We fit out prefabricated housing, and our crews lift wall blocks, steel studs and boards by hand all day.
We want a construction robot station: a six-axis arm on a wheeled carrier, with its tool cart and work table.

1. Volume: 20 stations a year. Build cost: up to €70,000 each.
2. Work: aerated blocks of 600 × 200 × 100 mm and 7 kg; 75 mm light steel studs; foamed ceramic boards 50 mm thick, up to 9 kg lifted flat and 5 kg held upright. It also cuts the boards. It must change from one job to the next without a person.
3. Payload: 20 kg at the arm's flange, tools included. The flange follows ISO 9409-1-40-4-M6 (40 mm circle, four M6), because we own tools with that face.
4. Reach: at least 1.45 m from the swing axis to the wrist, through a full circle.
5. Speed: at least 175°/s on the three main axes.
6. Accuracy: parts placed within ±1 mm.
7. Moving: about once a week, over finished slab. Each rolling unit weighs 1,000 kg at most, passes a 1.4 m opening and fits a hoist 2.5 m long, with the arm folded.
8. Floor: concrete, up to 10 mm out of level under one unit. It may be drilled.
9. Table: a work surface of at least 900 × 650 mm.
10. Supplies: 400 V three-phase, fused at 16 A, with 3.4 kW drawn in brisk work; air at 6 bar through 8 mm hose.
11. Safety: people share the bay and there is no fence. The arm must stop when someone comes close. Loss of power or of air must not drop a load. A trapped person must be freed with the mains off.
12. Surroundings: indoors, with dust from cutting.

---

**What the loads ask**

1. **The worst pose is the arm stretched level.** I estimate 40 kg for the lower arm, 42 for the elbow with its motors, 12 for the forearm and 6 for the wrist. With 20 kg of payload the shoulder holds (40×0.35 + 42×0.7 + 12×1.15 + 6×1.5 + 20×1.8) × 9.81 ≈ 1,000 Nm.
2. **A hard stop tries to tip the carrier.** I estimate 6 kNm at the floor, still to be tested.

**Keeping an 820 kg carrier on its feet**

3. **Floor anchors, not ballast or outriggers.** Arm, carrier and controller weigh about 820 kg, on feet 977 mm apart. They resist at most 820×9.81×0.489 = 3.9 kNm, and about 2.8 with the loaded arm stretched out sideways.
   - Ballast: even with the weight central, 6 kNm needs 1,250 kg, over the 1,000 kg limit.
   - Outriggers: the feet would stand 1.49 m apart. Fixed ones are too wide for the opening; folding ones would reach under the docked cart.
   - Anchors: each of two feet pulls (6−2.8)/0.977/2 ≈ 1.6 kN, against 5 kN allowed.
4. **Speed depends on the anchors.** A safety switch on each foot plate sees the anchor's nut. Unless all four are made, the arm is held to 250 mm/s.
5. **Pushed by hand.** A driven base would spend the cost target on something used once a week. Four 500 kg casters carry about 205 kg on average on an even floor. If one lifts, two opposite ones take up to 410 kg, which would overload 350 kg casters by 60 kg.

**One arm, four jobs**

6. **A tool changer, not one combined head.** The block clamp weighs about 8.9 kg, the board sucker 6.7 and the changer, camera and adapter 2.5. Together they leave 2 kg of the 20. Changed singly, they leave about 8.5 kg for a block and 11 for a flat board.
7. **Loads stay held without power.** Springs lock the changer and close the jaws. With 320 N a side and friction of 0.5, the jaws hold 320 N against a 69 N block. The vacuum valve is normally open. The mat's 35 cells of 24 mm hold 35×452 mm²×0.06 N/mm² = 950 N.
8. **A 20 l receiver covers lost air.** Falling 2.5 bar, it gives 50 l, about 50 s at 60 l/min, in which the arm sets the board down, unless a stop holds it.
9. **The cart docks on two drop-in 12 mm pins.** They still engage with the cart 15 mm higher or 35 mm lower than nominal.

**Arm layout and drives**

10. **Links of 700 and 795 mm.** With the shoulder 150 mm out and a 115 mm elbow offset, reach is 150 + 700 + √(795²+115²) = 1,653 mm.
11. **Wrist motors at the elbow.** The bend and turn motors weigh 1.75 kg each. Moved out to the wrist they would add 3.5×9.81×0.8 = 27 Nm at the shoulder, a quarter of its margin, and send motor leads across the roll axis. The price is nested shafts, mitre gears and belts.
12. **Torque, taking 80% efficiency or the reducer's limit:**

| Axis | Needed, Nm | Rated, Nm | From |
|---|---|---|---|
| Swing | acceleration only | 775 (2,280 peak) | 9.5 Nm × 102 |
| Shoulder | 1,000 | 1,100 | 9.5 Nm × 145.6 |
| Elbow | about 315 | 410 | reducer |
| Roll | about 52 | 65 | 1.27 Nm × 64 |
| Bend | about 52 | 60 | reducer |
| Turn | small when the load is centred | 17 | reducer |

   The 52 Nm is a 5 kg board held upright: 28 Nm from tool and changer, plus 5×9.81×0.483 = 24.
13. **A sliding swing stop.** A fixed stop with a damper on each side would cost about 20° each way. The frame's lug instead pushes a steel dog, free to slide 39 mm either way from the middle of its groove, onto a damper, so ±180° stays usable.
14. **Harness through the joints.** It rises through a 46 mm bore on the swing axis, with a loose turn in the base to share the twist. It enters and leaves the lower arm on the axes of shoulder and elbow. The dress lead along the forearm is a separate wear part with couplers at the elbow.

**Iron below, aluminium beyond the elbow**

15. **Base, turning frame and lower arm are ductile iron**, for stiffness. At its slimmest, the lower arm is a 124 × 95 mm box with 10 mm walls. With its rounded corners and a hatch opening, the shoulder's 3,000 Nm peak gives about 3,000,000/111,000 = 27 MPa there.
16. **Elbow housing, roll housing, forearm and fork are A356.** Iron would weigh 2.6 times as much, and each kilogram at the wrist costs the shoulder 15 Nm.
17. **The arm seat is 25 mm S235**, which gives the three M16 foot screws 22 mm of thread.

**Making 20 a year within the cost**

- The seven large arm castings are sand-cast, with 3 mm of stock on most machined faces. Patterns are affordable at this volume; die-casting tools are not.
- The small tilt housing is milled from solid.
- Hub caps, rear cover and wrist covers are PA12, printed from powder: 100 pieces a year in four shapes do not pay for moulds.
- Frames are sawn and welded S235 tube. Panels are laser-cut DC01, folded only on the enclosure, so no press tools are needed.
- Spur gears are hobbed and case-hardened, and their teeth are left unground.
- Bought: motors, reducers, mitre gears, belts, bearings, changer, controller, scanners, casters and tool actuators.

**Assembly**

1. Weld and paint the frames; fit casters, feet, scanners, receiver and controller.
2. Join base, swing reducer and turning frame; add the shoulder reducer, motors and lower arm.
3. Build forearm and wrist as bench units, with bearings pressed where an anvil can reach.
4. Join the upper arm at the elbow and pull in the tested harness.
5. Bolt the arm to its seat and close its covers. Add changer, enclosure, cart and table.
6. Fill with oil and calibrate at the zero marks.

**Service**

- Oil rooms have plugs for filling and draining.
- The connector plate and button lid draw out 100 mm on their leads.
- The foam mat is changed with its frame.

**Check against the brief**

1. Volume: met by the chosen processes. Cost: not costed, so the parts list must be priced against €70,000 before release; the hand-pushed base, sand castings, unground teeth and tool-free sheet work serve it.
2. Jobs: met by calculation for blocks and boards; the vacuum on a board's cellular face, stud grip and the cut itself to be tested. Changing jobs without a person: all four tools lie within 1,378 mm of the swing axis; the change itself is to be tested. Cutting is missed as a job: the cutter has no dust extraction, and the table has no clamps for a board being cut. The cutter needs a hood with an extractor for mineral dust, whose draw counts toward the 3.4 kW, and the table needs clamps that spring shut, open by air and stand outside the 900 × 650 mm work surface. Still to be worked out are the hood's fit round the cutter and the way of its hose, the extractor's air flow and draw, and the clamps' force, air line and places for your sizes of board.
3. Payload: the wrist takes 20 kg only with its centre within about 300 mm of the bend axis (60 Nm/196 N) and 85 mm of the flange's axis (17 Nm/196 N). For the shoulder it isn't shown yet: 1,000 of 1,100 Nm rests on estimated masses, so the arm's parts must be weighed first. Flange: met, but your own tools bolt to it only with adapter and changer off, and need a hole for its 6 mm pin, which stands 5 mm out.
4. Reach: met by the arm itself, 1,653 mm and ±180°. Toward the enclosure it must pass over a 1.46 m roof with a handle and aerial on it; 1.45 m there is to be tested. On the carrier, the controller ends the shoulder's forward travel at 134°. The table's far corners, 1,669 and 1,708 mm away, are out of reach; the 900 × 650 mm you ask for, laid toward the arm, lies within 1,600 mm.
5. Speed: the gearing allows 175°/s, with all four anchors made, but under full load it isn't shown yet. The shoulder, the slowest, could give 4,500×6/145.6 = 185. Lifting 20 kg at 175°/s at full stretch takes 1,000×3.05/0.8 = 3.8 kW from a 2.5 kW motor, so its torque curve must be checked.
6. ±1 mm: to be tested. Backlash between the roll pinion and gear alone is 0.12/60 × 458 = 0.9 mm in total at a board's face, with the wrist bent square; the play and bending of the other axes have to be added.
7. Moving: size and weight met; rolling by hand to be tested. The carrier's casters are rated for 500 kg each, half the 1,000 kg limit, since its weight is an estimate. They are 130 mm high, which suits its feet and the dock's pins. The heaviest unit is about 820 kg. It is 1,232 mm wide over dock plates and motor cable, and 2,264 mm long over its stop buttons. The foot plates lift only 12 mm for travel.
8. Floor: met. Carrier, cart and table each stand on four levelling feet; on casters alone, cart and table could rock. After 10 mm of levelling, 38 mm of foot thread remains engaged on carrier and cart, and 28 mm on the table. For travel the feet lift 14 mm on the cart and 22 on the table. Each anchor sits 72 mm outside its foot and is pried by the plate's edge: 1.6×94/22 ≈ 6.8 kN. The site's anchors must be proved for that.
9. Table: met, 1,000 × 740 mm, of which a strip 667 mm wide lies clear between the two rows of screw heads.
10. Supplies: 400 V and 16 A fuses met, with 10 A reckoned in the feed. Air enters at 6 bar through 8 mm hose, but what is left of it at the cutter, which needs 330 l/min at 5 bar, has to be worked out; the 3.4 kW draw to be tested.
11. Safety:
    - Stopping: three scanners and six stop buttons fitted; the distance at which they must see a person has to be worked out from the arm's stopping time; to be tested, also behind the feet of cart and table, which stand in the scanners' view.
    - Held loads: springs hold blocks, and close on studs with 150 N, still to be tested. If site air fails while the power is off, or while a scanner or stop button holds the arm, a board is safe only for the receiver's 50 s: missed for both cases. The board sucker needs catches that spring shut on the board and open by air, adding at most 60 − 52 = 8 Nm at the bend axis. How they grip the board's edges has to be worked out, for each size of board and with room to set it against its neighbour. The model has neither these catches, nor the hood, extractor and clamps of item 2, nor the prop for rescue, and the station can't be released without them.
    - Rescue: six battery-backed brake buttons behind an enabling button work with the mains off. The arm has no balancer and sinks when the shoulder's or elbow's brake opens, so it must be propped first, and no prop comes with it: missed. The carrier must bring along a screw prop that can hold the arm and lift it off someone; its load and footing have to be worked out, and the rescue tested.
12. Dust: the arm's oil rooms, connector plate and button lid are sealed, but the stop dog's groove is open toward the turning frame and the enclosure is vented; to be tested. If dust gets in, the groove needs a brush strip along its open side and the vents need filters.

design.py (build123d, millimetres) builds the pieces and their assembly, and ends with product, the parts list, where each made piece names the folder of its shop programs. Part 1 of 6:

FILE: design.py
"""Construction robot station: a six-axis arm on a wheeled carrier, with its tool cart and work table."""

import functools
import math
from collections import defaultdict, namedtuple
from contextlib import contextmanager, nullcontext

from build123d import *


def polar(radius, angle):
    return radius * math.cos(math.radians(angle)), radius * math.sin(math.radians(angle))


def ring(count, circle, start=0, centre=(0, 0)):
    return [(centre[0] + u, centre[1] + v) for u, v in (polar(circle / 2, start + 360 * k / count) for k in range(count))]


def corners(wide, high, centre=(0, 0)):
    return [(centre[0] + u * wide / 2, centre[1] + v * high / 2) for u, v in ((1, 1), (-1, 1), (-1, -1), (1, -1))]


# ---------------------------------------------------------------- Sizes

# Links, and the angles at which the arm stands (0: lower arm upright, forearm level, flange ahead)
SHOULDER_X, SHOULDER_Z, LOWER_ARM, ELBOW_OFFSET, FOREARM, HAND = 150, 445, 700, 115, 795, 85
SHOULDER, ELBOW, ROLL = (SHOULDER_X, SHOULDER_Z), (0, LOWER_ARM), (0, ELBOW_OFFSET)
POSE = {"swing": -107, "shoulder": 43, "elbow": -7, "roll": 0, "bend": 54, "turn": 30}
RANGE = {"swing": (-180, 180), "shoulder": (-95, 155), "elbow": (-180, 75), "roll": (-400, 400), "bend": (-120, 120), "turn": (-400, 400)}
ARM_X, ARM_Y, SEAT_Z = -615, 1390, 675

PLAY, LEAD, STOCK = 0.04, 0.5, 3  # off a spigot's diameter; lead-in chamfer; machining stock on castings
WIDE_PLAY, SEAT_GRIP, NEEDLE_SEAT = 0.14, 0.01, 13.99  # play of pilots that slide on; off the N7 seat of a bearing's outer ring; N6 seat of an HK1010
PITCH = {3: 0.5, 4: 0.7, 5: 0.8, 6: 1.0, 8: 1.25, 10: 1.5, 12: 1.75, 16: 2.0, 20: 2.5, 22: 1.5}
CLEAR = {3: 3.4, 4: 4.5, 5: 5.5, 6: 6.6, 8: 9, 10: 11, 12: 13.5, 16: 18.5}
EDGE_BREAK = 0.3  # taken off the cut edges of panels and plates that a hand meets, which are drawn square
DIAMONDS = {8: (7.9, 1.5), 6: (5.94, 1)}  # diamond pins by shank: head across its lands, width of a land
PIN_GRIP = 0.02  # their p6 shank over its H7 hole

# Servomotors: square flange, pilot, bolt circle, screw, flange thickness, shaft, its length, its shoulder
Motor = namedtuple("Motor", "square pilot circle screw flange shaft reach shoulder")
LARGE, SMALL = Motor(130, 110, 145, 8, 12, 24, 55, 6), Motor(60, 50, 70, 5, 7, 14, 30, 3)
MAIN_MOTOR, ELBOW_MOTOR, WRIST_MOTOR = 300, 205, 135  # lengths behind the flange
MOTOR_BOX, MOTOR_SOCKET = 56, 84  # depth of the connection box; its socket's distance from the shaft
MOTOR_LID, MOTOR_LID_SCREWS = 14, [*corners(64, 96), (0, MOTOR_SOCKET + 4)]  # the lid over resolver and box, and its sunk screw heads
KEYS = {24: (8, 15, 15.3), 14: (5, 9, 9.3), 10: (3, 6.2, 6.5), 20: (6, 12.2, 12.8)}  # DIN 6885 by shaft: width; key's top and hub's keyway from the axis
SHAFT_KEYS = {10: ("Key", 3, 8), 20: ("Wide key", 4, 10)}  # height and length; the hollow shaft takes the low form
DAMPER, SADDLE, RUBBER_SHEET = (36, 28), 26, (1.5, 1.25)  # stop buffer; height of the rib that backs it; gaskets, free and squeezed
SUNK_PLUG, DRAIN_PLUG, PLUG_SUNK = (10, 8), (16, 10), 0.5  # headless plugs: thread and length; how far they lie below the face

# Cycloidal reducers, measured from the carrier's face; their bolt patterns are drawn as even rings
Cycloid = namedtuple("Cycloid", "outside pilot length flange case_holes case_screw carrier carrier_holes carrier_screw bore ratio")
SWING_UNIT = Cycloid(250, 210, 72, (22, 44), (14, 233), 10, 176, (9, 140), 12, 73, 36.75)
SHOULDER_UNIT = Cycloid(221, 186, 80, (24, 48), (16, 204), 10, 160, (12, 126), 12, 42, 1893 / 13)
ELBOW_UNIT = Cycloid(159, 133, 65, (20, 40), (16, 147), 6, 112, (9, 86), 10, 40, 126)

# Strain wave units, measured from the input face
Wave = namedtuple("Wave", "outside bore case length output ratio")
BEND_UNIT, TURN_UNIT = Wave(85, 66, 27, 33, 60, 80), Wave(70, 54, 27, 30, 49, 50)
BEND_CASE_HOLES, BEND_OUTPUT_HOLES, TURN_CASE_HOLES = ring(8, 75), ring(8, 40, 22.5), ring(6, 62, 30)
TURN_OUTPUT_HOLES = [polar(18.5, a + b) for a in (0, 180, 270) for b in (-15, 15)]

# Bearings: bore, outside, width, grams
BEARINGS = {"6200": (10, 30, 9, 32), "6900": (10, 22, 6, 9), "3900": (10, 22, 10, 16), "6904": (20, 37, 9, 37), "6805": (25, 37, 7, 22),
            "6814": (70, 90, 10, 134), "71914": (70, 100, 16, 340), "6818": (90, 115, 13, 280)}
IN_OIL = ("6904", "71914", "6818")

# Lip seals of the wrist's shafts: shaft, outside, width; and how far their seats go in behind a bearing
BEND_SEAL, CROSS_SEAL, TURN_SEAL, BEND_SEAL_DEEP, CROSS_SEAL_DEEP = (20, 30, 7), (10, 19, 7), (10, 14, 3), 19, 14

TRUNK, BRANCH, DRESS = 27, 23, 13  # the harness across: up to the mast, up to the elbow, on to the tool
CAP_MOUTH, INLET, EARTH_LUG = 34, 36, 1  # the harness's holes pass an M23 plug; thickness of a ring terminal

# Base, from its seat
BASE_TOP, BASE_DECK, BASE_WALL, SWING_Z, FOOT_HIGH = 160, 118, 13, 142, 40
FEET = [(240, 0), (-150, 220), (-150, -220)]
FOOT_DOWELS, FOOT_DOWEL_DEEP, JACK_HOLES = [(-110, 212), (-110, -212)], 12, [(228, 32), (228, -32)]
BOX_REAR, BOX_HALF, BOX_TOP = -345, 112, 194
PLATE_Z, LID_X, COVER_SHEET, SOCKET_SHEET = 100, -275, 2, 4
PLATE_SIZE, PLATE_WINDOW, PLATE_HOLES, LID_SIZE, LID_HOLES = (208, 166), (176, 142), corners(192, 148), (100, 180), corners(84, 164)
POWER_SOCKET, SIGNAL_SOCKET, TOOL_SOCKET, AIR_INLET = (60, 0), (-30, -45), (8, -45), (-66, -45)  # on the connector plate, seen from outside
POWER_HOLES, HOOD_HOLES, SIGNAL_HOLES = corners(32, 130), ring(2, 146, 90), corners(20, 20)  # Han 24 B housing; M23 flange socket
EARTH_BAR, PLATE_EARTH = 49, (29, -26)  # the earth terminals at each end of the power socket's frame; the plate's stud
MEASURING_BOARD, MEASURING_AT, BRAKE_BOARD, BOARD_INSET, BOARD = (110, 70), (-28, 24), (56, 130), 5, 1.6
BUTTONS, FINGER_HOLE = [(-14, 17 * k - 51) for k in range(7)], 13  # the enabling button, and one for each brake
STANDOFF = 10
BASE_CLIP, BASE_EARTH = (-150, 0, 62), (-150, -42)
DRAIN_FACE, DRAIN_AT, DRAIN_WELL, DRAIN_BORE = 178, (-11, 129), 38, 14  # the swing reducer's drain, between two of its screws
GROOVE, GROOVE_FLOOR, GROOVE_LEDGE, STOP_SHEET = (-220, -182), 153, 171, 3  # guide of the swing axis's stop dog
DOG, DOG_PLAY, DOG_TRAVEL = (66, 40, 40), 0.4, 39
STOP_AXIS, STOP_END = (sum(GROOVE) / 2, GROOVE_FLOOR + DOG[2] / 2), DOG_TRAVEL + DOG[1] / 2 + DAMPER[1]
STOP_HOLES = ring(2, 2 * STOP_END + 16, 90)

# Turning frame, from the base's seat
FRAME_BOTTOM, FRAME_TOP, FRAME_R, BARREL_R, BARREL_Y = 162, 276, 150, 128, (-111, 45)
SWING_MODULE, SWING_TEETH = 2, (100, 36)
SWING_MOTOR = (-SWING_MODULE * sum(SWING_TEETH) / 2, 0)
SWING_MOTOR_Z, SWING_WHEEL_Z, SWING_SEAL_Z, SWING_ROOF, WHEEL_WEB, WHEEL_HOLES = 284, 230, 244, 258, 7, ring(6, 83)
CABLE_TUBE, TUBE_BORE, TUBE_TOP = 55, 46, FRAME_TOP + 4
SHOULDER_Y, SHOULDER_MOTOR_Y = -120, 0  # faces of the reducer's carrier and of the motor
MAST, MAST_HOLES, MAST_CLIP, MAST_SHEET = (-14, 50), [(-12, 28), (12, 28)], 230, 6  # harness mast
LUG_WIDE, LUG_REACH, LUG_Z = 32, 178, GROOVE_LEDGE + 4  # the lug that meets the stop dog
FRAME_CLIP, SWING_FILLER = (-50, -112), (-25, 104)
SUMP, SUMP_FLOOR = (-8, 17, 112, 130, 5), 197  # leads the gear room's oil to the lower plug
GAUGE_PORT = Rot(0, 0, 108) * Pos(FRAME_R - 0.5, 0, 184) * Rot(0, 90, 0)  # plugged thread for the calibration tool
FRAME_PLUGS = [(FRAME_R, (0, 236), 24), (FRAME_R - 3, (10, 203), 19),  # face, place, wall
               *((SHOULDER_MOTOR_Y, (SHOULDER_X, SHOULDER_Z + side * 78), 28) for side in (1, -1))]  # the shoulder's filler and drain

# Lower arm, from the shoulder axis
ELBOW_Y, HUB_RECESS, ARM_BACK, ARM_WALL = -150, 5, -232, 10
ARM_ROWS = [(0, -118, 118, -226, -119, 22), (90, -100, 100, -226, -119, 22), (170, -78, 78, -226, -119, 22), (280, -65, 65, -226, -121, 22),
            (480, -62, 62, -227, -132, 22), (590, -70, 70, -228, -148, 20), (700, -82, 82, -228, -149, 20)]
Hub = namedtuple("Hub", "centre radius face wall opening unit dampers")
HUBS = (Hub((0, 0), 124, SHOULDER_Y, 22, 152, SHOULDER_UNIT, [(-48, 160), (48, 160)]),
        Hub(ELBOW, 88, ELBOW_Y, 18, 110, ELBOW_UNIT, [(-40, 582), (40, 582)]))
HATCHES = [("+Y", -126, 450, -210), ("-Y", ARM_BACK, 290, -140)]  # side, face, height, level of the clip behind it
HATCH_HOLES, ARM_CLIP_X, CAP_RIM, CAP_HIGH = [(0, -37), (0, 37)], 13, 16, 24

# Elbow housing and forearm, from the elbow axis
HOUSING_REAR, HOUSING_FRONT, HOUSING_HALF, HOUSING_TOP, COVER_BOTTOM, COVER_REAR = 58, 168, 84, 224, 73, -172
BULKHEAD, ELBOW_MOTOR_Y, EAR_Y = (123, 137), 45, -141
FRONT_SECTION = (-HOUSING_HALF, HOUSING_HALF, 20, HOUSING_TOP, (28, 28, 48, 48))
NECK_HOLES, NECK_DOWELS, NECK_DOWEL_DEEP = [(-64, 202), (64, 202), (-58, 49), (58, 49)], [(-74, 140), (74, 140)], 9
GASKET = (3, 2)  # free and squeezed
COVER_HOLES, COVER_BOSS, HOUSING_PLUGS = corners(180, 80, (0, 148)), 18, [(148, 172), (148, 78), (106, 24)]  # the last plug drains the elbow reducer
HARNESS_INLET, MOTOR_LEAD_HOLE, ROOF_CLIP, ELBOW_FILLER = (96, 126), (0, 97), (130, 12), (-65, (-20, 0))
TOOL_OUTLET = Pos(-62, -4, 233) * Rot(0, 65, 0)
CRADLE, COUPLER = (32, 236), (14, 36)  # x, z of the dress lead's couplers; length of their waist, and in all
DRESS_PAIRS = {"cable": ("M12 8", -1, 14), "air": ("fitting", -21, 12)}  # plug, y and waist of each coupler
ROLL_MODULE, ROLL_TEETH, ROLL_ANGLE, GEARBOX, GEARBOX_SCREW, GEARBOX_RATIO = 1.5, (80, 20), 121.5, 75, 22, 16
SWING_BACKLASH, ROLL_BACKLASH, ROLL_GEAR_SEAT = 0.12, 0.06, 70.03  # off each tooth, which stays as hardened; the roll gear's bore on its spindle
ROLL_MOTOR, BEND_MOTOR = (ring(1, ROLL_MODULE * sum(ROLL_TEETH), a, ROLL)[0] for a in (ROLL_ANGLE, 180 - ROLL_ANGLE))
GEARBOX_CIRCLE, POSTS, POST, MOTOR_PLATE, MOTOR_SPACER = 52, [(-42, 134), (58, 112), (1, 196)], 25, 8, 49
POST_BOSS, POST_PILOT, SPACER_PILOT, PINION_END = 10, 10, 40, 37
NECK_FRONT, ROLL_GEAR_X, ROLL_BEARINGS, SPINDLE_FLANGE = 260, 142, (182, 239), (284, 296)
SEAL_HOLES, ROLL_GEAR_HOLES, SPINDLE_HOLES = ring(6, 126), ring(8, 55), ring(10, 102)
FOREARM_REAR, WRIST_REAR, WRIST_HOLES, WRIST_PILOT = 277, -190, corners(84, 76), 56

# Wrist, from its centre
FORK_Y, FORK_R, FORK_GAP, THROAT, APEX = (-64, 56), 54, 38, -86, -125
HAND_HALF, NOSE, BEND_FLOOR = 36, 36, -24
SLEEVE_HOLES, CARRIER_HOLES, TRUNNION_HOLES, CARRIER = ring(4, 60), ring(8, 94), ring(6, 61), 7
WRIST_COVER_HOLES, WRIST_COVER = [(-68, 41), (-68, -41), (-170, 18), (-170, -18)], 27
TILT_R, FORK_PLUG, TILT_PLUG = 38, (APEX, 0), (8, -6)  # each oil bath has a filler above and a drain below
MITRE_MODULE, SMALL_MITRE, CROSS_MITRE, HOLLOW_MITRE = 1.5, (20, 27), (30, 35), (30, 44)  # teeth, mounting distance
MITRE_SCREW, HOLLOW_SCREW, PULLEY_TEETH, PULLEY_D, PULLEY_WIDE = 5, 6, 24, 37.1, 14  # HTD 5M
CROSS_SHAFT, INPUT_SHAFTS, BEND_SHAFT, TURN_SHAFT, COUPLING = 67, (37, 47), (106, 638.95), (73, 659), (56, 89)
NEEDLE, NEEDLE_DEPTHS = 10, (70, 25)  # an HK1010's width, and how far two are pressed into each end of the bend shaft
THRUST, END_FLOAT, COUPLING_SCREW, PULLEY_SCREW = 4, 0.05, 8, 7.5  # the turn shaft's thrust bearings; set screws from a hub's end
IDLER, IDLER_THROW, IDLER_FOOT = (-70, 18), 1.5, CARRIER + 3  # its eccentric post takes up 0.9 mm of belt either way
FLANGE_HOLES, FLANGE_DOWEL = ring(4, 40, 45), [(0, 20)]  # ISO 9409-1-40-4-M6
ADAPTER, CHANGER_HOLES, CHANGER, CAMERA_BRACKET, CAMERA_HOLES = 80, ring(6, 72), 34, 6, corners(36, 100, (0, 118))
CHANGER_DOWELS, DOWEL_DEEP = ring(2, 72, 30), 6  # a 6 mm dowel and a diamond pin locate each half of the changer
CAMERA_EYES = (133, 153, 173)  # beyond the edge of every tool
VALVE_Z, VALVE_AHEAD, VALVE_HOLES = 34, 21, [(0, -10), (0, 10)]
FEED_BORE, FEED_SPLIT, FEED_END, FEED_PORT, FEED_SCREW = 60, 13, 56, 2, -19  # rotary feed, measured from the flange

# Welded frames: centre, plan over the panels, underside, top, post, rail, wall
Stand = namedtuple("Stand", "name centre long wide low high post rail wall")
CARRIER_FRAME = Stand("Carrier", (-1100, ARM_Y), 2200, 1060, 140, 670, 80, 80, 5)
CART = Stand("Cart", (-485, 400), 970, 800, 110, 645, 60, 40, 5)
TABLE = Stand("Table", (530, 1300), 1000, 740, 140, 743, 60, 40, 5)
PANEL, TOP_SHEET, PANEL_SCREW, SKIRT = 1.5, 2, 68, 10
TABLE_SHEET, TABLE_BAYS = 3, 5  # bearers part the table's top into bays
SEAT, SEAT_X, SEAT_BEAMS = (700, 560, 25), ARM_X - 45, (-300, -90, 285)
PAD, CASTER_HOLES, FOOT_BLOCK, FOOT_INSET = 10, corners(56, 56), 60, 150
SMALL_CASTER, LARGE_CASTER = (75, CART.low - PAD, 22), (100, TABLE.low - PAD, 28)  # wheel, height, trail
HEAVY_CASTER, HEAVY_FORM = (100, CARRIER_FRAME.low - PAD, 28), (35, (100, 85), corners(80, 60))  # the carrier's; its wheel's width, its plate and holes
CART_FOOT, TABLE_FEET = 40, 600  # height of the foot blocks under the cart's posts; distance of the table's feet along it
GRIP, GRIP_Z, GRIP_X, BRACE_Z = (104, 16), 586, 210, 520
SIDE_STOP, END_STOP, BUTTON_HOLE, ANCHOR = (-300, 530), (390, 530), 22.5, 72  # IEC 60947 22 mm mounting holes; a foot's anchor hole from its stem
FOOT_HOLES, ANCHOR_SENSOR, SENSOR_HOLES = ring(2, 74), (14, 50, 12), ring(2, 18, 90, (38, ANCHOR))  # the sensor's face and back from the anchor, and its height
LIDAR_HOLES = corners(64, 30)
DOCKS = [(x, CART.wide / 2 - PANEL - CART.post / 2) for x in (-330, 330)]  # the holes for the carrier's pins, over the cart's rail
DOCK_PIN, DOCK_REACH, DOCK_PLATE, DOCK_SCREW = 12, 90, 20, 26  # the cart may stand 15 mm higher or 35 mm lower than drawn

# Control enclosure: the lines of its front and of its back and roof, as x, z
TOWER_Z, TOWER_WIDE = CARRIER_FRAME.high + TOP_SHEET, 690
TOWER_FRONT = [(-1255, TOWER_Z), (-1295, TOWER_Z), (-1295, 975), (-1380, 1025), (-1380, 1460)]
TOWER_BACK = [(-1380, 1460), (-1680, 1460), (-1860, 1430), (-1965, 1320), (-1965, TOWER_Z), (-2005, TOWER_Z)]
EDGE_VENT, EDGE_VENTS = (44, 26, 3), [(side * 300, 1270 + 38 * row) for side in (-1, 1) for row in range(5)]
TOWER_BEAM, TOWER_BEAMS, TOWER_SCREWS = 50, (-1272, -1988), (-280, 0, 280)
CONTROLLER, CONTROLLER_X = (370, 560, 720), -1655
CONTROLLER_HOLES = corners(CONTROLLER[0] + 30, 2 * TOWER_SCREWS[2])
EARTH_HOLE, TOP_EARTH = (CONTROLLER_HOLES[0][0], 0), (-1925, 110)
MAINS_AT, MAINS_HOLES, BOND_AT, MOTOR_CABLE_AT = (296, 1215), ring(2, 100, 90), (-100, TOWER_Z + 70), (-1510, 1140)
LIDAR_HOLE, AIR_HOLE, AERIAL_HOLES = (-1900, 0), (-1120, -AIR_INLET[0]), [(-1510, -372), (-1900, -200)]
GUARD_HOLE, AIR_UNIT, AIR_UNIT_HOLES, PRESSURE_SWITCH = (-1900, 270), (-2068, AIR_HOLE[1]), ring(2, 224, 90), 70
RECEIVER, RECEIVER_AT, RECEIVER_AXIS = (240, 540), (-700, TOWER_SCREWS[0] / 2, 205), 150  # across and long; its feet; its axis above them
RECEIVER_HOLES, ANCHOR_HOLE = corners(320, TOWER_SCREWS[2]), (GUARD_HOLE[0], -GUARD_HOLE[1])
TOP_HOLES = [LIDAR_HOLE, GUARD_HOLE, ANCHOR_HOLE, AIR_HOLE, *AERIAL_HOLES, AIR_UNIT, (AIR_UNIT[0], AIR_UNIT[1] + PRESSURE_SWITCH)]
CABLE_WINDOW, CABLE_WINDOW_AT, AERIAL_AT = (90, 44), (11, TOWER_Z + 58), (-1610, -315)
SERVICE, SERVICE_AT, HAND_HOLE, HAND_HOLE_AT = (520, 290), (0, 945), (140, 240), (-1397, 824)
SERVICE_HOLES, HAND_HOLE_SCREWS = (corners(wide + 24, high + 24) for wide, high in (SERVICE, HAND_HOLE))
REEL, REEL_AT, REEL_HOLES, REEL_SPIGOT, PENDANT = (280, 90), (-1790, 1180), corners(160, 160), (110, 90), (250, 190, 60)
CONTROLLER_PORTS = {"signal": ("+X", -SIGNAL_SOCKET[0], 58), "tool": ("+X", -TOOL_SOCKET[0], 58),  # side, y, z
                    "panel": ("-X", -210, 300), "stop": ("-X", 100, 300), "mains": ("-X", 220, 300), "lidars": ("-X", 0, 120),
                    "earth": ("+X", -110, 70), "bond": ("-X", BOND_AT[0], 200), "top": ("-X", TOP_EARTH[1] + 100, 70), "aerial": ("-X", AERIAL_HOLES[1][1], 120),
                    "guard": ("-X", GUARD_HOLE[1], 190), "anchors": ("-X", ANCHOR_HOLE[1], 190), "pendant": ("-X", 40, REEL_AT[1] + REEL_SPIGOT[1] - TOWER_Z)}
SCREEN_AT, SCREEN_HOLES, STOP_AT, HANDLE_AT, HANDLE_HOLES = (-210, 1215), corners(160, 100), (100, 1215), (-1420, -70), [(0, -60), (0, 60)]

# Tool cart, from its middle
DECK, TRAY, TRAY_Z, TRAY_CORNER = 10, 8, 745, 215
DECK_Z, DECK_SCREWS = CART.high + DECK, (-390, 0, 390)
TRAY_POSTS = corners(500, 680) + corners(850, 370)
HOLDERS = [((735, 80), 0), ((-640, -290), 180)]  # a hanging tool's middle, and the way in which its holder points
HOLDER_GAP, HOLDER_BAR, HOLDER_SCREWS, RISER = 140, (-350, 80, 30, 20), (-330, -305), (50, 30, 25)
HOLDER_Z, TOOL_PLATE, CHEEK_HIGH, CHEEK_GAP = DECK_Z + RISER[2] + HOLDER_BAR[3], 10, 185, 100
CHEEK_TOP, CHEEK_FOOT = (-22, 22), (-120, 90)  # screws in a cheek's upper and lower edge
SUCTION, SUCTION_SEAL, EJECTOR_AT, EJECTOR_HOLES, CUTTER_HOLES = (240, 360), 20, (82, 120), [(0, -30), (0, 30)], ring(4, 56, 45)
SEAL_FRAME, SEAL_BAND, FINGER, NEST_PINS = 6, 25, 18, (24, 42)
SEAL_SCREWS, CHANGER_TURN = corners(SUCTION[0] - SEAL_BAND, SUCTION[1] - SEAL_BAND), 90  # the camera looks past a hanging tool's narrow side
CELLS, CELL, CELL_PITCH, CHANNEL = (5, 7), 24, 50, 14  # the foam's suction cells, and the channels behind them
VACUUM_SWITCH_AT = (-2 * CELL_PITCH, EJECTOR_AT[1])
STUD_TOOL, STUD_BEAM, STUD_GRIPPERS, GRIPPER_HOLES, GRIPPER_HIGH = (70, -290), (380, 90, 20), (-140, 140), [(0, -25), (0, 25)], 50
BLOCK_TOOL, BLOCK_PLATE, BLOCK_SLIDES, SLIDE_HOLES, SLIDE_HIGH = (20, 10), (560, 220, 10), (-165, 165), corners(120, 60), 58
SLIDE_PAD, JAW, JAW_LINING, JAW_HOLES = 133, (200, -55, 66, 8), 3, corners(140, 30, (0, 35))  # 590 shut and 640 open, for a 600 mm block
SWIVELS = [((-190, -288), 232), ((345, 205), -19)]  # place and heading of the arms that keep the tools on their pins while the cart rolls
SWIVEL_HOLES, KEEPER_HOLES, SWIVEL_HIGH, SWIVEL_TURN = ring(2, 90), ring(2, 28, 90), 76, 115
KEEPER_REACH, PAD_REACH, FOAM_PAD = 190, 280, (160, 20)

IRON, CAST_ALLOY, ALLOY, STEEL, SHEET_STEEL = "ductile iron", "aluminium A356", "aluminium 6061-T6", "mild steel S235", "steel DC01"
GEAR_STEEL, TOUGH_STEEL, SHAFT_STEEL = "case-hardening steel 16MnCr5", "alloy steel 42CrMo4", "hardened shaft steel"
ARM_WHITE, PANEL_WHITE, FRAME_GREY, BRIGHT = "#dedcd0 paint", "#ecebf2 paint", "dark grey paint", "aluminium"


# ---------------------------------------------------------------- Features

PIECES, MAKERS, _features = {}, {}, []
Feature = namedtuple("Feature", "kind places sizes")
AXES = {"+X": ((1, 0, 0), (0, 1, 0)), "-X": ((-1, 0, 0), (0, -1, 0)), "+Y": ((0, 1, 0), (-1, 0, 0)),
        "-Y": ((0, -1, 0), (1, 0, 0)), "+Z": ((0, 0, 1), (1, 0, 0)), "-Z": ((0, 0, -1), (-1, 0, 0))}
FEATURES = {}
CUT = Mode.SUBTRACT


def piece(name, **entry):
    """Lists a piece, builds it once, and keeps its features for the programs."""
    def listed(make):
        @functools.cache
        def built():
            _features.append([])
            part = make()
            FEATURES[name] = _features.pop()
            return part
        built.name, PIECES[name], MAKERS[name] = name, entry, built
        return built
    return listed


def made(name, material, finish, **more):
    return piece(name, folder=name.lower().replace(" ", "_"), material=material, finish=finish, **more)


def bought(name, sold_as, grams, finish, material="steel", **more):
    return piece(name, bought=sold_as, grams=grams, finish=finish, material=material, **more)


def note(kind, places=(), **sizes):
    if _features:
        _features[-1].append(Feature(kind, places, sizes))


def point(way, level, u, v):
    return {"X": (level, u, v), "Y": (u, level, v), "Z": (u, v, level)}[way[-1]]


def on(way, level, spots=((0, 0),), centre=(0, 0)):
    """Places on a face that looks along way; spots are the two other coordinates."""
    return [Plane(point(way, level, centre[0] + u, centre[1] + v), AXES[way][1], AXES[way][0]).location for u, v in spots]


def polygon(points):
    """A flat outline; a third number rounds that corner."""
    face = Face(Wire.make_polygon([p[:2] for p in points]))
    for u, v, radius in (p for p in points if len(p) > 2):
        face = face.fillet_2d(radius, [min(face.vertices(), key=lambda c: math.hypot(c.X - u, c.Y - v))])
    return face if face.normal_at().Z > 0 else -face


def oblong(u0, u1, v0, v1, radius):
    radii = radius if isinstance(radius, tuple) else (radius,) * 4
    return [(u, v, r) for (u, v), r in zip(((u1, v1), (u0, v1), (u0, v0), (u1, v0)), radii)]


def revolved(profile, places=(Location(),), mode=Mode.ADD):
    """A body of revolution from its half section (radius, height)."""
    body = Solid.revolve(Plane.XZ * polygon(profile), 360, Axis.Z)
    add([at * body for at in places], mode=mode)


def disc(places, d, low, high, mode=Mode.ADD):
    revolved([(0, low), (d / 2, low), (d / 2, high), (0, high)], places, mode)


def slab(axis, start, end, outline, mode=Mode.ADD):
    """An outline extruded along an axis."""
    plane = {"X": Plane.YZ.offset(start), "Y": Plane.XZ.offset(-start), "Z": Plane.XY.offset(start)}[axis]
    extrude(plane * polygon(outline), end - start, dir=AXES["+" + axis][0], mode=mode)


def rim(axis, level, u0, u1, v0, v1, *radii):
    """A link's section: four straights and four corner radii."""
    arcs = []
    for k, ((u, v, r), (du, dv)) in enumerate(zip(oblong(u0, u1, v0, v1, radii), corners(2, 2))):
        arcs.append([point(axis, level, *ring(1, 2 * r, 90 * k + a, (u - du * r, v - dv * r))[0]) for a in (0, 45, 90)])
    return Wire([e for a, b in zip(arcs, arcs[1:] + arcs) for e in (Edge.make_three_point_arc(*a), Edge.make_line(a[2], b[0]))])


def sculpted(axis, rows, wall=0, mode=Mode.ADD, count=13):
    """A smooth loft through rows (level, u0, u1, v0, v1, corner radius) that never overshoots them; with wall, the room inside."""
    rows = [(s, u0 + wall, u1 - wall, v0 + wall, v1 - wall, *(max(c[2] - wall, 3) for c in oblong(u0, u1, v0, v1, r))) for s, u0, u1, v0, v1, r in rows]
    steps = [math.hypot(b[0] - a[0], 2 * max(abs(v - u) for u, v in zip(a[1:5], b[1:5]))) for a, b in zip(rows, rows[1:])]
    rates = [[(v - u) / h for u, v in zip(a, b)] for a, b, h in zip(rows, rows[1:], steps)]
    slopes = [rates[0], *([2 * p * q / (p + q) if p * q > 0 else 0 for p, q in zip(a, b)] for a, b in zip(rates, rates[1:])), rates[-1]]
    sections = []
    for i in range(count):
        s, k = i * sum(steps) / (count - 1), 0
        while k < len(steps) - 1 and s > steps[k]:
            s, k = s - steps[k], k + 1
        t, h = s / steps[k], steps[k]
        sections.append(rim(axis, *((1 - t) ** 2 * ((1 + 2 * t) * a + t * h * p) + t * t * ((3 - 2 * t) * b + (t - 1) * h * q)
                                    for a, b, p, q in zip(rows[k], rows[k + 1], slopes[k], slopes[k + 1]))))
    add(Solid.make_loft(sections), mode=mode)


def stepped(steps, start, outward, lead):
    """One side of a turned section from steps (diameter, up to z), with every outer corner chamfered."""
    line = []
    for k, (d, end) in enumerate(steps):
        before, after = (0 <= j < len(steps) and (steps[j][0] - d) * outward > -2 * lead - 0.1 for j in (k - 1, k + 1))
        r, edge = d / 2, d / 2 - outward * lead
        line += [(r, start)] if before or not d or not lead else [(edge, start), (r, start + lead)]
        line += [(r, end)] if after or not d or not lead else [(r, end - lead), (edge, end)]
        start = end
    return line


def turned(outside, inside=None, start=0, lead=LEAD):
    """A round piece along z: its outside and its bore as steps (diameter, up to z)."""
    inside = inside or [(0, outside[-1][1])]
    revolved(stepped(outside, start, 1, lead) + stepped(inside, start, -1, lead)[::-1])
    note("turn", outside=outside, inside=inside, start=start, lead=lead)


def drill_point(d, depth):
    return [(d / 2, -depth), (0, -depth - 0.3 * d)]


def drill(places, d, depth, through=True):
    revolved([(0, 0), (d / 2, 0), *drill_point(d, depth + through)], places, CUT)
    note("drill", places, d=d, depth=depth + through)


def tap(places, size, depth, through=False):
    core, drilled = round(size - PITCH[size] + 0.01, 1), depth + (4 if through else 3) * PITCH[size]
    tapped = depth + 2 * PITCH[size] * through
    revolved([(0, 0), (size / 2, 0), (size / 2, -tapped), (core / 2, -tapped), *drill_point(core, drilled)], places, CUT)
    note("tap", places, d=core, depth=drilled, size=size, tapped=tapped, thread=depth)


def ream(places, d, depth):
    revolved([(0, 0), (d / 2, 0), *drill_point(d, depth + 1)], places, CUT)
    note("ream", places, d=d - (0.1 if d <= 13 else 0.25), depth=depth + 1, size=d, reamed=depth)


def bore(places, d, depth, lead=LEAD):
    """A flat-bottomed seat with its lead-in."""
    mouth = [(d / 2 + lead, 0), (d / 2, -lead)] if lead else [(d / 2, 0)]
    revolved([(0, 0), *mouth, (d / 2, -depth), (0, -depth)], places, CUT)
    note("bore", places, d=d, depth=depth, lead=lead)


def spotface(places, d, high):
    """A round flat, cleared to a height above it."""
    disc(places, d, 0, high, CUT)
    note("spot", places, d=d, high=high)


def skim(places, d, high=STOCK + 1, spigot=0):
    """A face that is open all round, machined flat; a spigot may stand on it."""
    inner = [(spigot / 2 - LEAD, high), (spigot / 2, high - LEAD)] if spigot else [(0, high)]
    revolved([(spigot / 2, 0), (d / 2, 0), (d / 2, high), *inner], places, CUT)
    note("skim", places, d=d, high=high, spigot=spigot)


def blend(builder, radius, above=-math.inf):
    """Rounds the seam where the last feature meets the casting."""
    fillet([edge for edge in builder.edges(Select.NEW) if edge.center().Z > above], radius)


def as_cast(part):
    note("cast", shape=part)


def sheet(outline, thick, holes=(), windows=(), rounds=()):
    """A flat blank on z = 0: holes as (diameter, spots), windows as outlines, round lobes as (diameter, spot)."""
    with BuildSketch() as flat:
        if outline:
            add(polygon(outline))
        for d, spot in rounds:
            with Locations(spot):
                Circle(d / 2)
        for d, spots in holes:
            with Locations(*spots):
                Circle(d / 2, mode=CUT)
        if windows:
            add([polygon(window) for window in windows], mode=CUT)
    extrude(flat.sketch, thick)
    note("sheet", face=flat.sketch.face(), thick=thick)


def centred(wide, high, radius=2, centre=(0, 0)):
    return [(u, v, radius) for u, v in corners(wide, high, centre)]


def folded(line, wide, thick):
    """A strip across y, bent along a line (x, z) at an inner radius of one thickness; the metal lies to the right of the line."""
    headings = [math.degrees(math.atan2(b[1] - a[1], b[0] - a[0])) for a, b in zip(line, line[1:])]
    near, far = [], []
    for spot, before, after in zip(line, headings[:1] + headings, headings + headings[-1:]):
        turn = (after - before + 180) % 360 - 180
        other = ring(1, 2 * thick / math.cos(math.radians(turn / 2)), before + turn / 2 - 90, spot)[0]
        near.append((*spot, thick * (1 if turn > 0 else 2)) if turn else spot)
        far.append((*other, thick * (2 if turn > 0 else 1)) if turn else other)
    slab("Y", -wide / 2, wide / 2, near + far[::-1])
    note("fold", line=line, wide=wide, thick=thick)


def sawn(long, wide, high, wall=0):
    """A length of flat bar or box tube along x, centred, lying on z = 0."""
    slab("X", -long / 2, long / 2, centred(wide, high, 2 * wall, (0, high / 2)) if wall else corners(wide, high, (0, high / 2)))
    if wall:
        slab("X", -long / 2, long / 2, centred(wide - 2 * wall, high - 2 * wall, wall, (0, high / 2)), CUT)
    note("saw", long=long, wide=wide, high=high, wall=wall)


def flank(module, teeth, backlash):
    """Radius and half angle of a 20 degree involute tooth, from root to tip."""
    pitch, involute = module * teeth / 2, lambda a: math.tan(a) - a
    base, root, tip = pitch * math.cos(math.radians(20)), pitch - 1.25 * module, pitch + 1.1 * module
    half = (math.pi * module / 2 - backlash) / 2 / pitch + involute(math.radians(20))
    low = max(base, root + 0.2 * module)
    return [(r, math.degrees(half - involute(math.acos(min(base / r, 1))))) for r in (root, low, (low + tip) / 2, tip)]


def toothed(side, teeth, z):
    """The outline of a wheel whose teeth have that side, the first on +x."""
    edges = []
    for k in range(teeth):
        up, down, onward = ([(*polar(r, 360 * j / teeth + hand * a), z) for r, a in side] for j, hand in ((k, -1), (k, 1), (k + 1, -1)))
        edges += [Edge.make_line(*up[:2]), Edge.make_three_point_arc(*up[1:]), Edge.make_line(up[3], down[3]),
                  Edge.make_three_point_arc(*down[:0:-1]), Edge.make_line(down[1], down[0]), Edge.make_line(down[0], onward[0])]
    return Wire(edges)


def spur_teeth(module, teeth, start, end, backlash):
    extrude(Face(toothed(flank(module, teeth, backlash), teeth, start)), 100, both=True, mode=Mode.INTERSECT)
    note("hob", module=module, teeth=teeth, start=start, end=end, backlash=backlash)


def keyseats(shaft, levels):
    """Closed seats for parallel keys, on the +x side of a shaft."""
    (wide, top, _), (_, high, long) = KEYS[shaft], SHAFT_KEYS[shaft]
    places = on("+X", top - high, [(0, z) for z in levels])
    with BuildSketch(*places) as seats:
        SlotOverall(long, wide, rotation=90)
    extrude(seats.sketch, high, mode=CUT)
    note("keyseat", places, wide=wide, long=long, depth=shaft / 2 + high - top)


def keyway(shaft, start, end):
    wide, _, top = KEYS[shaft]
    slab("Z", start, end, corners(top, wide, (top / 2, 0)), CUT)
    note("broach", wide=wide, top=top, long=end)


def ring_groove(shaft, d, start, end):
    """DIN 471."""
    revolved([(d / 2, start), (shaft, start), (shaft, end), (d / 2, end)], mode=CUT)
    note("groove", d=d, span=(start, end))


def zero_mark(way, level, spot):
    """One of two dimples that stand in line when their axis is at zero"""
    places, d, depth = on(way, level, [spot]), 3, 2
    revolved([(0, 0), (d / 2, 0), *drill_point(d, depth)], places, CUT)
    note("mark", places, d=d, depth=depth)


def sector(centre, inner, outer, start, end):
    rim_angles = [start + (end - start) * k / 3 for k in range(4)]
    rounds = (5, 60, 60, 5)
    return [*((*ring(1, 2 * outer, a, centre)[0], r) for a, r in zip(rim_angles, rounds)), *(ring(1, 2 * inner, a, centre)[0] for a in rim_angles[::-1])]


def motor_holes(motor, centre=(0, 0)):
    return ring(4, motor.circle, 45, centre)


def motor_seat(way, level, centre, wall):
    """Pilot and threads for a 130 mm servomotor flange."""
    bore(on(way, level, [centre]), LARGE.pilot, wall, 1)
    tap(on(way, level, motor_holes(LARGE, centre)), LARGE.screw, 15)


# ---------------------------------------------------------------- Base and swing axis

@made("Base", IRON, ARM_WHITE)
def make_base():
    with BuildPart() as p:
        revolved([(0, -STOCK), (224, -STOCK), (222, 22, 30), (178, 150, 30), (152, 154), (150, BASE_TOP + STOCK), (0, BASE_TOP + STOCK)])
        slab("X", BOX_REAR - STOCK, -156, [(-BOX_HALF - 4, -STOCK), (BOX_HALF + 4, -STOCK), (BOX_HALF, BOX_TOP + STOCK, 22), (-BOX_HALF, BOX_TOP + STOCK, 22)])
        slab("X", -165, -110, [(-BOX_HALF, 0), (BOX_HALF, 0), (BOX_HALF - 2, 148, 20), (2 - BOX_HALF, 148, 20)])
        # The stop dog's groove lies open toward the frame above a ledge, and ends in two rooms for the dampers
        slab("Z", GROOVE_LEDGE, BOX_TOP + 9, corners(40, 2 * BOX_HALF + 20, (GROOVE[1] + 20, 0)), CUT)
        slab("Z", GROOVE_LEDGE, BOX_TOP + 9, corners(20, 2 * STOP_END - 20, (GROOVE[1], 0)), CUT)
        slab("Z", GROOVE_FLOOR + STOCK, BOX_TOP + 9, oblong(GROOVE[0] + STOCK, GROOVE[1] - STOCK, 10 - STOP_END, STOP_END - 10, 3), CUT)
        for side in (1, -1):
            slab("Z", GROOVE_FLOOR - 1, BOX_TOP + 9, centred(DAMPER[0] + 6, DAMPER[1] - 2, 2, (STOP_AXIS[0], side * (STOP_END + 1 - DAMPER[1] / 2))), CUT)
        for x, y in FEET:
            reach = math.hypot(x, y)
            foot = polygon([(170, -75), (reach + 36, -34, 34), (reach + 36, 34, 34), (170, 75)])
            extrude(Pos(0, 0, -STOCK) * Rot(0, 0, math.degrees(math.atan2(y, x))) * foot, FOOT_HIGH + 2 * STOCK, taper=3)
            blend(p, 8, 0)
        # The hollow under the deck and the cable box open into each other
        revolved([(0, -STOCK), (222 - BASE_WALL, -STOCK), (221 - BASE_WALL, 22, 20), (188 - BASE_WALL, BASE_DECK - 2, 14), (0, BASE_DECK - 2)], mode=CUT)
        slab("Y", 12 - BOX_HALF, BOX_HALF - 12, [(BOX_REAR + 16, -9), (-120, -9), (-120, 110), (-172, 112), (-172, GROOVE_FLOOR - 14, 10),
                                                 (GROOVE[0] - 22, GROOVE_FLOOR - 14, 14), (GROOVE[0] - 22, BOX_TOP - 14, 6), (BOX_REAR + 16, BOX_TOP - 14, 6)], CUT)
        slab("X", BOX_REAR - 9, BOX_REAR + 20, centred(*PLATE_WINDOW, 8, (0, PLATE_Z)), CUT)
        slab("Z", BOX_TOP - 20, BOX_TOP + 9, centred(64, 148, 8, (LID_X, 0)), CUT)
        revolved([(0, 100), (22, 100), (22, SWING_Z + STOCK), (84, SWING_Z + STOCK), (85, 152), (133, 152, 3), (136, 170), (0, 170)], mode=CUT)
        bosses = on("-Z", BASE_CLIP[2], [(BASE_CLIP[0], clip_reach(TRUNK)), BASE_EARTH])
        revolved([(0, 2), (11, 2), (15, -60), (0, -60)], bosses)
        drain = on("+Y", DRAIN_FACE, [DRAIN_AT])
        revolved([(0, 0), (10, 0), (12, 20), (0, 20)], drain, CUT)
        as_cast(p.part)

        skim(on("-Z", 0), 760)
        carrier_holes = on("-Z", BASE_DECK, ring(*SWING_UNIT.carrier_holes))
        spotface(carrier_holes, 22, 3)
        spotface(bosses, 24, 3)
        tap(bosses, 6, 15)
        skim(on("+Z", BASE_TOP), 304)
        spotface(on("+Z", SWING_Z + 8), 250, 3)
        bore(on("+Z", SWING_Z + 8), SWING_UNIT.carrier, 8)
        bore(on("+Z", SWING_Z), CABLE_TUBE + 3, 16)
        bore(on("+Z", SWING_Z - 16), CABLE_TUBE - 5, 11, 0)
        drill(on("+Z", SWING_Z, ring(*SWING_UNIT.carrier_holes)), CLEAR[12], SWING_Z - BASE_DECK)
        # The oil leaves from the floor of the gap between the reducer's carrier and the cable tube
        drill(on("+Z", SWING_Z, [(DRAIN_AT[0], DRAIN_WELL)]), DRAIN_BORE, SWING_Z - DRAIN_AT[1], False)
        tap(drain, DRAIN_PLUG[0], 14)
        drill(drain, DRAIN_BORE, DRAIN_FACE - DRAIN_WELL - 5, False)
        spotface(on("+Z", FOOT_HIGH, FEET), 36, 5)
        drill(on("-Z", 0, FEET), CLEAR[16], FOOT_HIGH + STOCK)
        ream(on("-Z", 0, FOOT_DOWELS), 8, FOOT_HIGH + STOCK + 1)
        tap(on("-Z", 0, JACK_HOLES), 8, FOOT_HIGH + STOCK, True)
        skim(on("+Z", BOX_TOP, [(-252, 0)]), 296)
        tap(on("+Z", BOX_TOP, LID_HOLES, (LID_X, 0)) + on("+Z", BOX_TOP, STOP_HOLES, (STOP_AXIS[0], 0)), 5, 9)
        note("pocket", on("+Z", GROOVE_FLOOR, [(STOP_AXIS[0], 0)]), outline=(guide := oblong(*GROOVE, 12 - STOP_END, STOP_END - 12, 11)), high=BOX_TOP - GROOVE_FLOOR)
        slab("Z", GROOVE_FLOOR, BOX_TOP, guide, CUT)
        tap(on("+Y", BOX_HALF + 1, [STOP_AXIS]) + on("-Y", -BOX_HALF - 1, [STOP_AXIS]), 8, BOX_HALF + 1 - STOP_END, True)
        drill(on("+Y", BOX_HALF + 1, [(STOP_AXIS[0], GROOVE_FLOOR + 2)]), 5, BOX_HALF + 1 - STOP_END)  # drain
        zero_mark("+Z", BASE_TOP - 6, (0, FRAME_R + 6))
        skim(on("-X", BOX_REAR, [(0, PLATE_Z)]), 320)
        tap(on("-X", BOX_REAR, PLATE_HOLES, (0, PLATE_Z)), 5, 10)
    return p.part


@made("Connector plate", SHEET_STEEL, ARM_WHITE)
def make_connector_plate():
    with BuildPart() as p:
        sheet(centred(*PLATE_SIZE, 10), SOCKET_SHEET, [(CLEAR[5], PLATE_HOLES), (20, [SIGNAL_SOCKET, TOOL_SOCKET]), (16.5, [AIR_INLET])], [centred(35, 112, 2, POWER_SOCKET)])
        drill(on("+Z", SOCKET_SHEET, board_holes(MEASURING_BOARD), MEASURING_AT), 4.2, SOCKET_SHEET)
        drill(on("+Z", SOCKET_SHEET, [PLATE_EARTH]), 6, SOCKET_SHEET)
        tap(on("+Z", SOCKET_SHEET, POWER_HOLES, POWER_SOCKET), 4, SOCKET_SHEET, True)
        tap(on("+Z", SOCKET_SHEET, SIGNAL_HOLES, SIGNAL_SOCKET) + on("+Z", SOCKET_SHEET, SIGNAL_HOLES, TOOL_SOCKET), 3, SOCKET_SHEET, True)
    return p.part


@made("Plate gasket", "rubber", "black rubber")
def make_plate_gasket():
    with BuildPart() as p:
        sheet(centred(*PLATE_SIZE, 10), RUBBER_SHEET[0], [(CLEAR[5], PLATE_HOLES)], [centred(PLATE_WINDOW[0] + 2, PLATE_WINDOW[1] + 2, 9)])
    return p.part


@made("Button lid", SHEET_STEEL, ARM_WHITE)
def make_button_lid():
    """Only a fingertip reaches the brake buttons, at the bottom of its holes"""
    with BuildPart() as p:
        sheet(centred(*LID_SIZE, 10), SOCKET_SHEET, [(CLEAR[5], LID_HOLES), (FINGER_HOLE, BUTTONS)])
        drill(on("+Z", SOCKET_SHEET, board_holes(BRAKE_BOARD)), 4.2, SOCKET_SHEET)
    return p.part


@made("Button membrane", "rubber", "black rubber")
def make_button_membrane():
    """Bonded under the lid: it shuts the finger holes, and is the lid's gasket"""
    with BuildPart() as p:
        sheet(centred(*LID_SIZE, 10), RUBBER_SHEET[0], [(CLEAR[5], LID_HOLES), (4.2, board_holes(BRAKE_BOARD))])
    return p.part


@made("Stop dog", TOUGH_STEEL, "blackened steel")
def make_stop_dog():
    """The frame's lug pushes it by its nose along the base's groove, and onto a damper one degree past half a turn"""
    long, wide, _ = DOG
    step = centred(long, 2 * wide, 11, (GROOVE[1] - GROOVE[0] - 2 * DOG_PLAY, 0))
    with BuildPart() as p:
        sawn(*DOG)
        note("pocket", on("-Z", LUG_Z - GROOVE_FLOOR), outline=step, high=LUG_Z - GROOVE_FLOOR)
        slab("Z", 0, LUG_Z - GROOVE_FLOOR, step, CUT)
    return p.part


@made("Stop cover", SHEET_STEEL, ARM_WHITE)
def make_stop_cover():
    with BuildPart() as p:
        sheet(oblong(-23, 18, -STOP_END - 15, STOP_END + 15, 4), STOP_SHEET, [(CLEAR[5], STOP_HOLES)])
    return p.part


def board_holes(size):
    return corners(size[0] - 2 * BOARD_INSET, size[1] - 2 * BOARD_INSET)


def bare_board(size):
    with BuildPart() as p:
        sheet(corners(*size), BOARD, [(3.2, board_holes(size))])
    return p.part


@made("Measuring board", "FR4", "green plastic")
def make_measuring_board():
    return bare_board(MEASURING_BOARD)


@made("Brake board", "FR4", "green plastic")
def make_brake_board():
    return bare_board(BRAKE_BOARD)


@made("Cable tube", "steel C45", "steel")
def make_cable_tube():
    """Pressed into the base; keeps the oil from the harness, and is the track of the frame's seal"""
    with BuildPart() as p:
        turned([(CABLE_TUBE + 3.08, 0), (CABLE_TUBE, TUBE_TOP - SWING_Z)], [(TUBE_BORE, TUBE_TOP - SWING_Z)], -16, 0.8)
    return p.part


@made("Swing wheel", GEAR_STEEL, "steel")
def make_swing_wheel():
    """Sits on the reducer's centre gear, and holds that gear's upper bearing"""
    _, seat, wide, _ = BEARINGS["6818"]
    floor = SWING_SEAL_Z - SWING_WHEEL_Z
    with BuildPart() as p:
        turned([(SWING_MODULE * (SWING_TEETH[0] + 2), 20), (130, floor + wide)], [(70, WHEEL_WEB), (108, floor), (seat - 2 * SEAT_GRIP, floor + wide)])
        spur_teeth(SWING_MODULE, SWING_TEETH[0], 0, 20, SWING_BACKLASH)
        drill(on("+Z", WHEEL_WEB, WHEEL_HOLES), CLEAR[6], WHEEL_WEB)
    return p.part


@made("Swing pinion", GEAR_STEEL, "steel")
def make_swing_pinion():
    face, long = 24, 50
    with BuildPart() as p:
        turned([(SWING_MODULE * (SWING_TEETH[1] + 2), face), (44, long)], [(LARGE.shaft, long)])
        spur_teeth(SWING_MODULE, SWING_TEETH[1], 0, face, SWING_BACKLASH)
        keyway(LARGE.shaft, 0, long)
    return p.part

@made("Turning frame", IRON, ARM_WHITE)
def make_turning_frame():
    foot = [(215, 42, 132, -56, 56, 30), (260, 42, 156, -76, 88, 36), (300, 44, 186, -82, 64, 30), (350, 46, 228, -82, 44, 24), (400, 46, 256, -82, 36, 20)]
    case_seat, swing_seat = SHOULDER_Y + SHOULDER_UNIT.flange[1], SWING_Z + SWING_UNIT.flange[1]
    (far, near), (journal, _, ring_wide, _) = BARREL_Y, BEARINGS["6818"]
    pads = on("+Z", FRAME_TOP + 2, MAST_HOLES, MAST) + on("+Z", FRAME_TOP + 2, [(-clip_reach(BRANCH), 0)], FRAME_CLIP)
    filler = on("+Z", FRAME_TOP + 2, [SWING_FILLER])
    with BuildPart() as p:
        revolved([(0, FRAME_BOTTOM - STOCK), (FRAME_R, FRAME_BOTTOM - STOCK), (FRAME_R - 3, FRAME_TOP, 16), (0, FRAME_TOP)])
        sculpted("Z", [(202, -186, -90, -48, 48, 36), (222, -206, -72, -68, 68, 34), (250, -210, -64, -73, 73, 24), (SWING_MOTOR_Z + STOCK, -208, -64, -72, 72, 20)])
        blend(p, 6)
        sculpted("Z", foot)
        blend(p, 12)
        revolved([(0, far - STOCK), (BARREL_R, far - STOCK), (BARREL_R + 2, -30), (BARREL_R - 1, near, 12), (0, near)], on("+Y", 0, [SHOULDER]))
        blend(p, 10)
        slab("Y", far + 1, -66, sector(SHOULDER, 120, 186, 210, 270))  # stop lug for the lower arm's dampers
        disc(pads + filler, 20, -12, 2)
        slab("Y", -LUG_WIDE / 2, LUG_WIDE / 2, [(FRAME_R - 10, LUG_Z), (LUG_REACH, LUG_Z, 3), (LUG_REACH, LUG_Z + 25, 8), (FRAME_R - 10, LUG_Z + 55)])
        disc(on("+Y", FRAME_R, [spot for level, spot, _ in FRAME_PLUGS if level == FRAME_R]), 28, -10, 2)
        # Oil rooms of both reducers, and the motor's recess
        revolved([(0, 150), (125, 150), (125, swing_seat - STOCK), (102, swing_seat - STOCK), (102, 216, 3), (132, 218, 8), (132, SWING_ROOF, 10),
                  (51, SWING_ROOF), (50, SWING_SEAL_Z - STOCK), (30, SWING_SEAL_Z - STOCK), (30, 290), (0, 290)], mode=CUT)
        revolved([(0, 213), (46, 213, 8), (50, 295), (0, 295)], on("+Z", 0, [SWING_MOTOR]), CUT)
        slab("Z", SUMP_FLOOR, SWING_WHEEL_Z, oblong(*SUMP), CUT)
        sculpted("Z", [(245, 58, 118, -45, 45, 16), (290, 58, 158, -62, 48, 16), (326, 62, 186, -56, 26, 16)], mode=CUT)
        revolved([(0, -125), (110, -125), (110, case_seat - STOCK), (90, case_seat - STOCK), (89, -27, 6), (51, -27), (51, STOCK), (101, STOCK, 4), (112, near + 2), (116, near + 20), (0, near + 20)], on("+Y", 0, [SHOULDER]), CUT)
        as_cast(p.part)

        skim(on("-Z", FRAME_BOTTOM), 2 * FRAME_R + 4)
        bore(on("-Z", FRAME_BOTTOM), SWING_UNIT.outside + 6, swing_seat - FRAME_BOTTOM)
        bore(on("-Z", swing_seat), SWING_UNIT.pilot, 33)
        tap(on("-Z", swing_seat, ring(*SWING_UNIT.case_holes)), SWING_UNIT.case_screw, 16)
        skim(on("-Z", SWING_SEAL_Z), 106)
        skim(on("-Z", SWING_ROOF + 2), 140, SWING_ROOF + 2 - SWING_SEAL_Z, journal + 6)
        skim(on("-Z", SWING_SEAL_Z + ring_wide), 104, ring_wide, journal + 0.01)
        bore(on("-Z", SWING_SEAL_Z), 72, 8)
        skim(on("+Z", SWING_MOTOR_Z, [SWING_MOTOR]), 192)
        motor_seat("+Z", SWING_MOTOR_Z, SWING_MOTOR, 10)
        spotface(pads + filler, 22, 3)
        tap(filler, 10, FRAME_TOP + 2 - SWING_ROOF, True)
        tap(pads, 6, 10)
        spotface(on("-Y", far, [SHOULDER]), 2 * BARREL_R + 4, STOCK + 1)
        bore(on("-Y", far, [SHOULDER]), SHOULDER_UNIT.outside + 5, case_seat - far)
        bore(on("-Y", case_seat, [SHOULDER]), SHOULDER_UNIT.pilot, 34)
        tap(on("-Y", case_seat, ring(*SHOULDER_UNIT.case_holes), SHOULDER), SHOULDER_UNIT.case_screw, 19)
        spotface(on("+Y", SHOULDER_MOTOR_Y, [SHOULDER]), 186, STOCK + 1)
        motor_seat("+Y", SHOULDER_MOTOR_Y, SHOULDER, 10)
        tap([GAUGE_PORT], SUNK_PLUG[0], 11)
        zero_mark("+Y", FRAME_R, (0, FRAME_BOTTOM + 6))
        zero_mark("+Z", SHOULDER_Z + BARREL_R + 1, (SHOULDER_X, SHOULDER_Y + HUB_RECESS + SADDLE + 5))
        for level, spot, wall in FRAME_PLUGS:
            if level != SHOULDER_MOTOR_Y:
                spotface(on("+Y", level, [spot]), 30, 3)
            tap(on("+Y", level, [spot]), 10, wall, True)
    return p.part


@made("Harness mast", STEEL, ARM_WHITE)
def make_harness_mast():
    with BuildPart() as p:
        folded([(40, 0), (0, 0), (0, MAST_CLIP + 14)], 60, MAST_SHEET)
        disc(on("+Z", 0, [(v, u) for u, v in MAST_HOLES]), CLEAR[6], 0, MAST_SHEET, CUT)
        tap(on("-X", 0, [(clip_reach(TRUNK), MAST_CLIP)]), 6, MAST_SHEET, True)
    return p.part


# ---------------------------------------------------------------- Lower arm

def cap_holes(hub):
    return ring(6, hub.opening + CAP_RIM)


@made("Lower arm", IRON, ARM_WHITE)
def make_lower_arm():
    back = ARM_BACK - STOCK
    with BuildPart() as p:
        sculpted("Z", ARM_ROWS)
        for hub in HUBS:
            front = hub.face + HUB_RECESS + STOCK
            revolved([(0, back), (hub.radius, back, 16), (hub.radius, front, 8), (0, front)], on("+Y", 0, [hub.centre]))
            blend(p, 8)
        for way, level, z, _ in HATCHES:
            out = AXES[way][0][1]
            slab("Y", *sorted((level - 12 * out, level + STOCK * out)), centred(64, 96, 12, (0, z)))
            blend(p, 3)
        # The walls thicken into the elbow hub's floor and rim, which carry its screws
        sculpted("Z", [(82, -101, 101, -226, -119, 22), *ARM_ROWS[2:-2], (560, -67, 67, -228, -145, 20), (660, -74, 74, -222, -166, 20)], ARM_WALL, CUT)
        for hub in HUBS:
            floor, room = hub.face - hub.wall - 2, hub.radius - 13
            revolved([(0, back), (hub.opening / 2, back), (hub.opening / 2, ARM_BACK + 18), (room, ARM_BACK + 18, 8), (room, floor, 8), (0, floor)], on("+Y", 0, [hub.centre]), CUT)
            revolved([(0, -8), (hub.radius / 4, -8, 4), (hub.radius / 3, 10), (0, 10)], on("+Y", hub.face, [hub.centre]), CUT)
            face, (apart, z) = hub.face + HUB_RECESS, hub.dampers[1]
            disc(on("+Y", face, hub.dampers), DAMPER[0] - 2, -26, STOCK)
            slab("Y", face - 8, face + SADDLE, centred(2 * apart - 24, 44, 5, (0, z)))  # takes the blow on either damper
        for way, level, z, clip in HATCHES:
            slab("Y", level - 24, level + 24, centred(46, 56, 8, (0, z)), CUT)
            disc(on(way, clip, [(ARM_CLIP_X, z)]), 16, -13, 2)
        as_cast(p.part)

        for hub in HUBS:
            face, holes = hub.face + HUB_RECESS, ring(*hub.unit.carrier_holes, 90, hub.centre)
            skim(on("+Y", face, [hub.centre]), 2 * hub.radius + 2)
            bore(on("+Y", face, [hub.centre]), hub.unit.carrier, HUB_RECESS)
            drill(on("+Y", hub.face, holes), CLEAR[hub.unit.carrier_screw], hub.wall + 2)
            spotface(on("+Y", face, hub.dampers), DAMPER[0] + 0.2, SADDLE + 1)
            tap(on("+Y", face, hub.dampers), 8, 14)
            zero_mark("+Y", face + SADDLE, (0, hub.dampers[0][1] + math.copysign(17, hub.centre[1] - hub.dampers[0][1])))
            skim(on("-Y", ARM_BACK, [hub.centre]), 2 * hub.radius)
            spotface(on("-Y", hub.face - hub.wall, [*holes, hub.centre]), 20, 3)
            tap(on("-Y", hub.face - hub.wall, [hub.centre]), 10, hub.wall - 8, True)
            tap(on("-Y", ARM_BACK, cap_holes(hub), hub.centre), 5, 10)
        for way, level, z, clip in HATCHES:
            skim(on(way, level, [(0, z)]), 112)
            tap(on(way, level, HATCH_HOLES, (0, z)), 5, 9)
            spotface(on(way, clip, [(ARM_CLIP_X, z)]), 18, 3)
            tap(on("-Y" if way == "+Y" else "+Y", clip - 20 * AXES[way][0][1], [(ARM_CLIP_X, z)]), 6, 22, True)
    return p.part


def hub_cap(hub):
    """A dome over the hub's screws, with a bell mouth that keeps the harness on the joint's axis"""
    r, mouth = hub.opening / 2, CAP_MOUTH / 2
    with BuildPart() as p:
        revolved([(r - 4, 0), (r + 15, 0), (r + 15, 4, 2), (r, 4), (r - 22, CAP_HIGH, 20), (mouth, CAP_HIGH, 3), (mouth, CAP_HIGH - 8, 3),
                  (mouth + 6, CAP_HIGH - 8, 2), (mouth + 8, CAP_HIGH - 3), (r - 23.5, CAP_HIGH - 3, 14), (r - 4, 3)])
        disc(on("+Z", 0, cap_holes(hub)), CLEAR[5], 0, 4, CUT)
    return p.part


@made("Shoulder cap", "PA12", ARM_WHITE)
def make_shoulder_cap():
    return hub_cap(HUBS[0])


@made("Elbow cap", "PA12", ARM_WHITE)
def make_elbow_cap():
    return hub_cap(HUBS[1])


@made("Hatch", SHEET_STEEL, "black paint")
def make_hatch():
    with BuildPart() as p:
        sheet(centred(60, 90, 12), COVER_SHEET, [(CLEAR[5], HATCH_HOLES)])
    return p.part
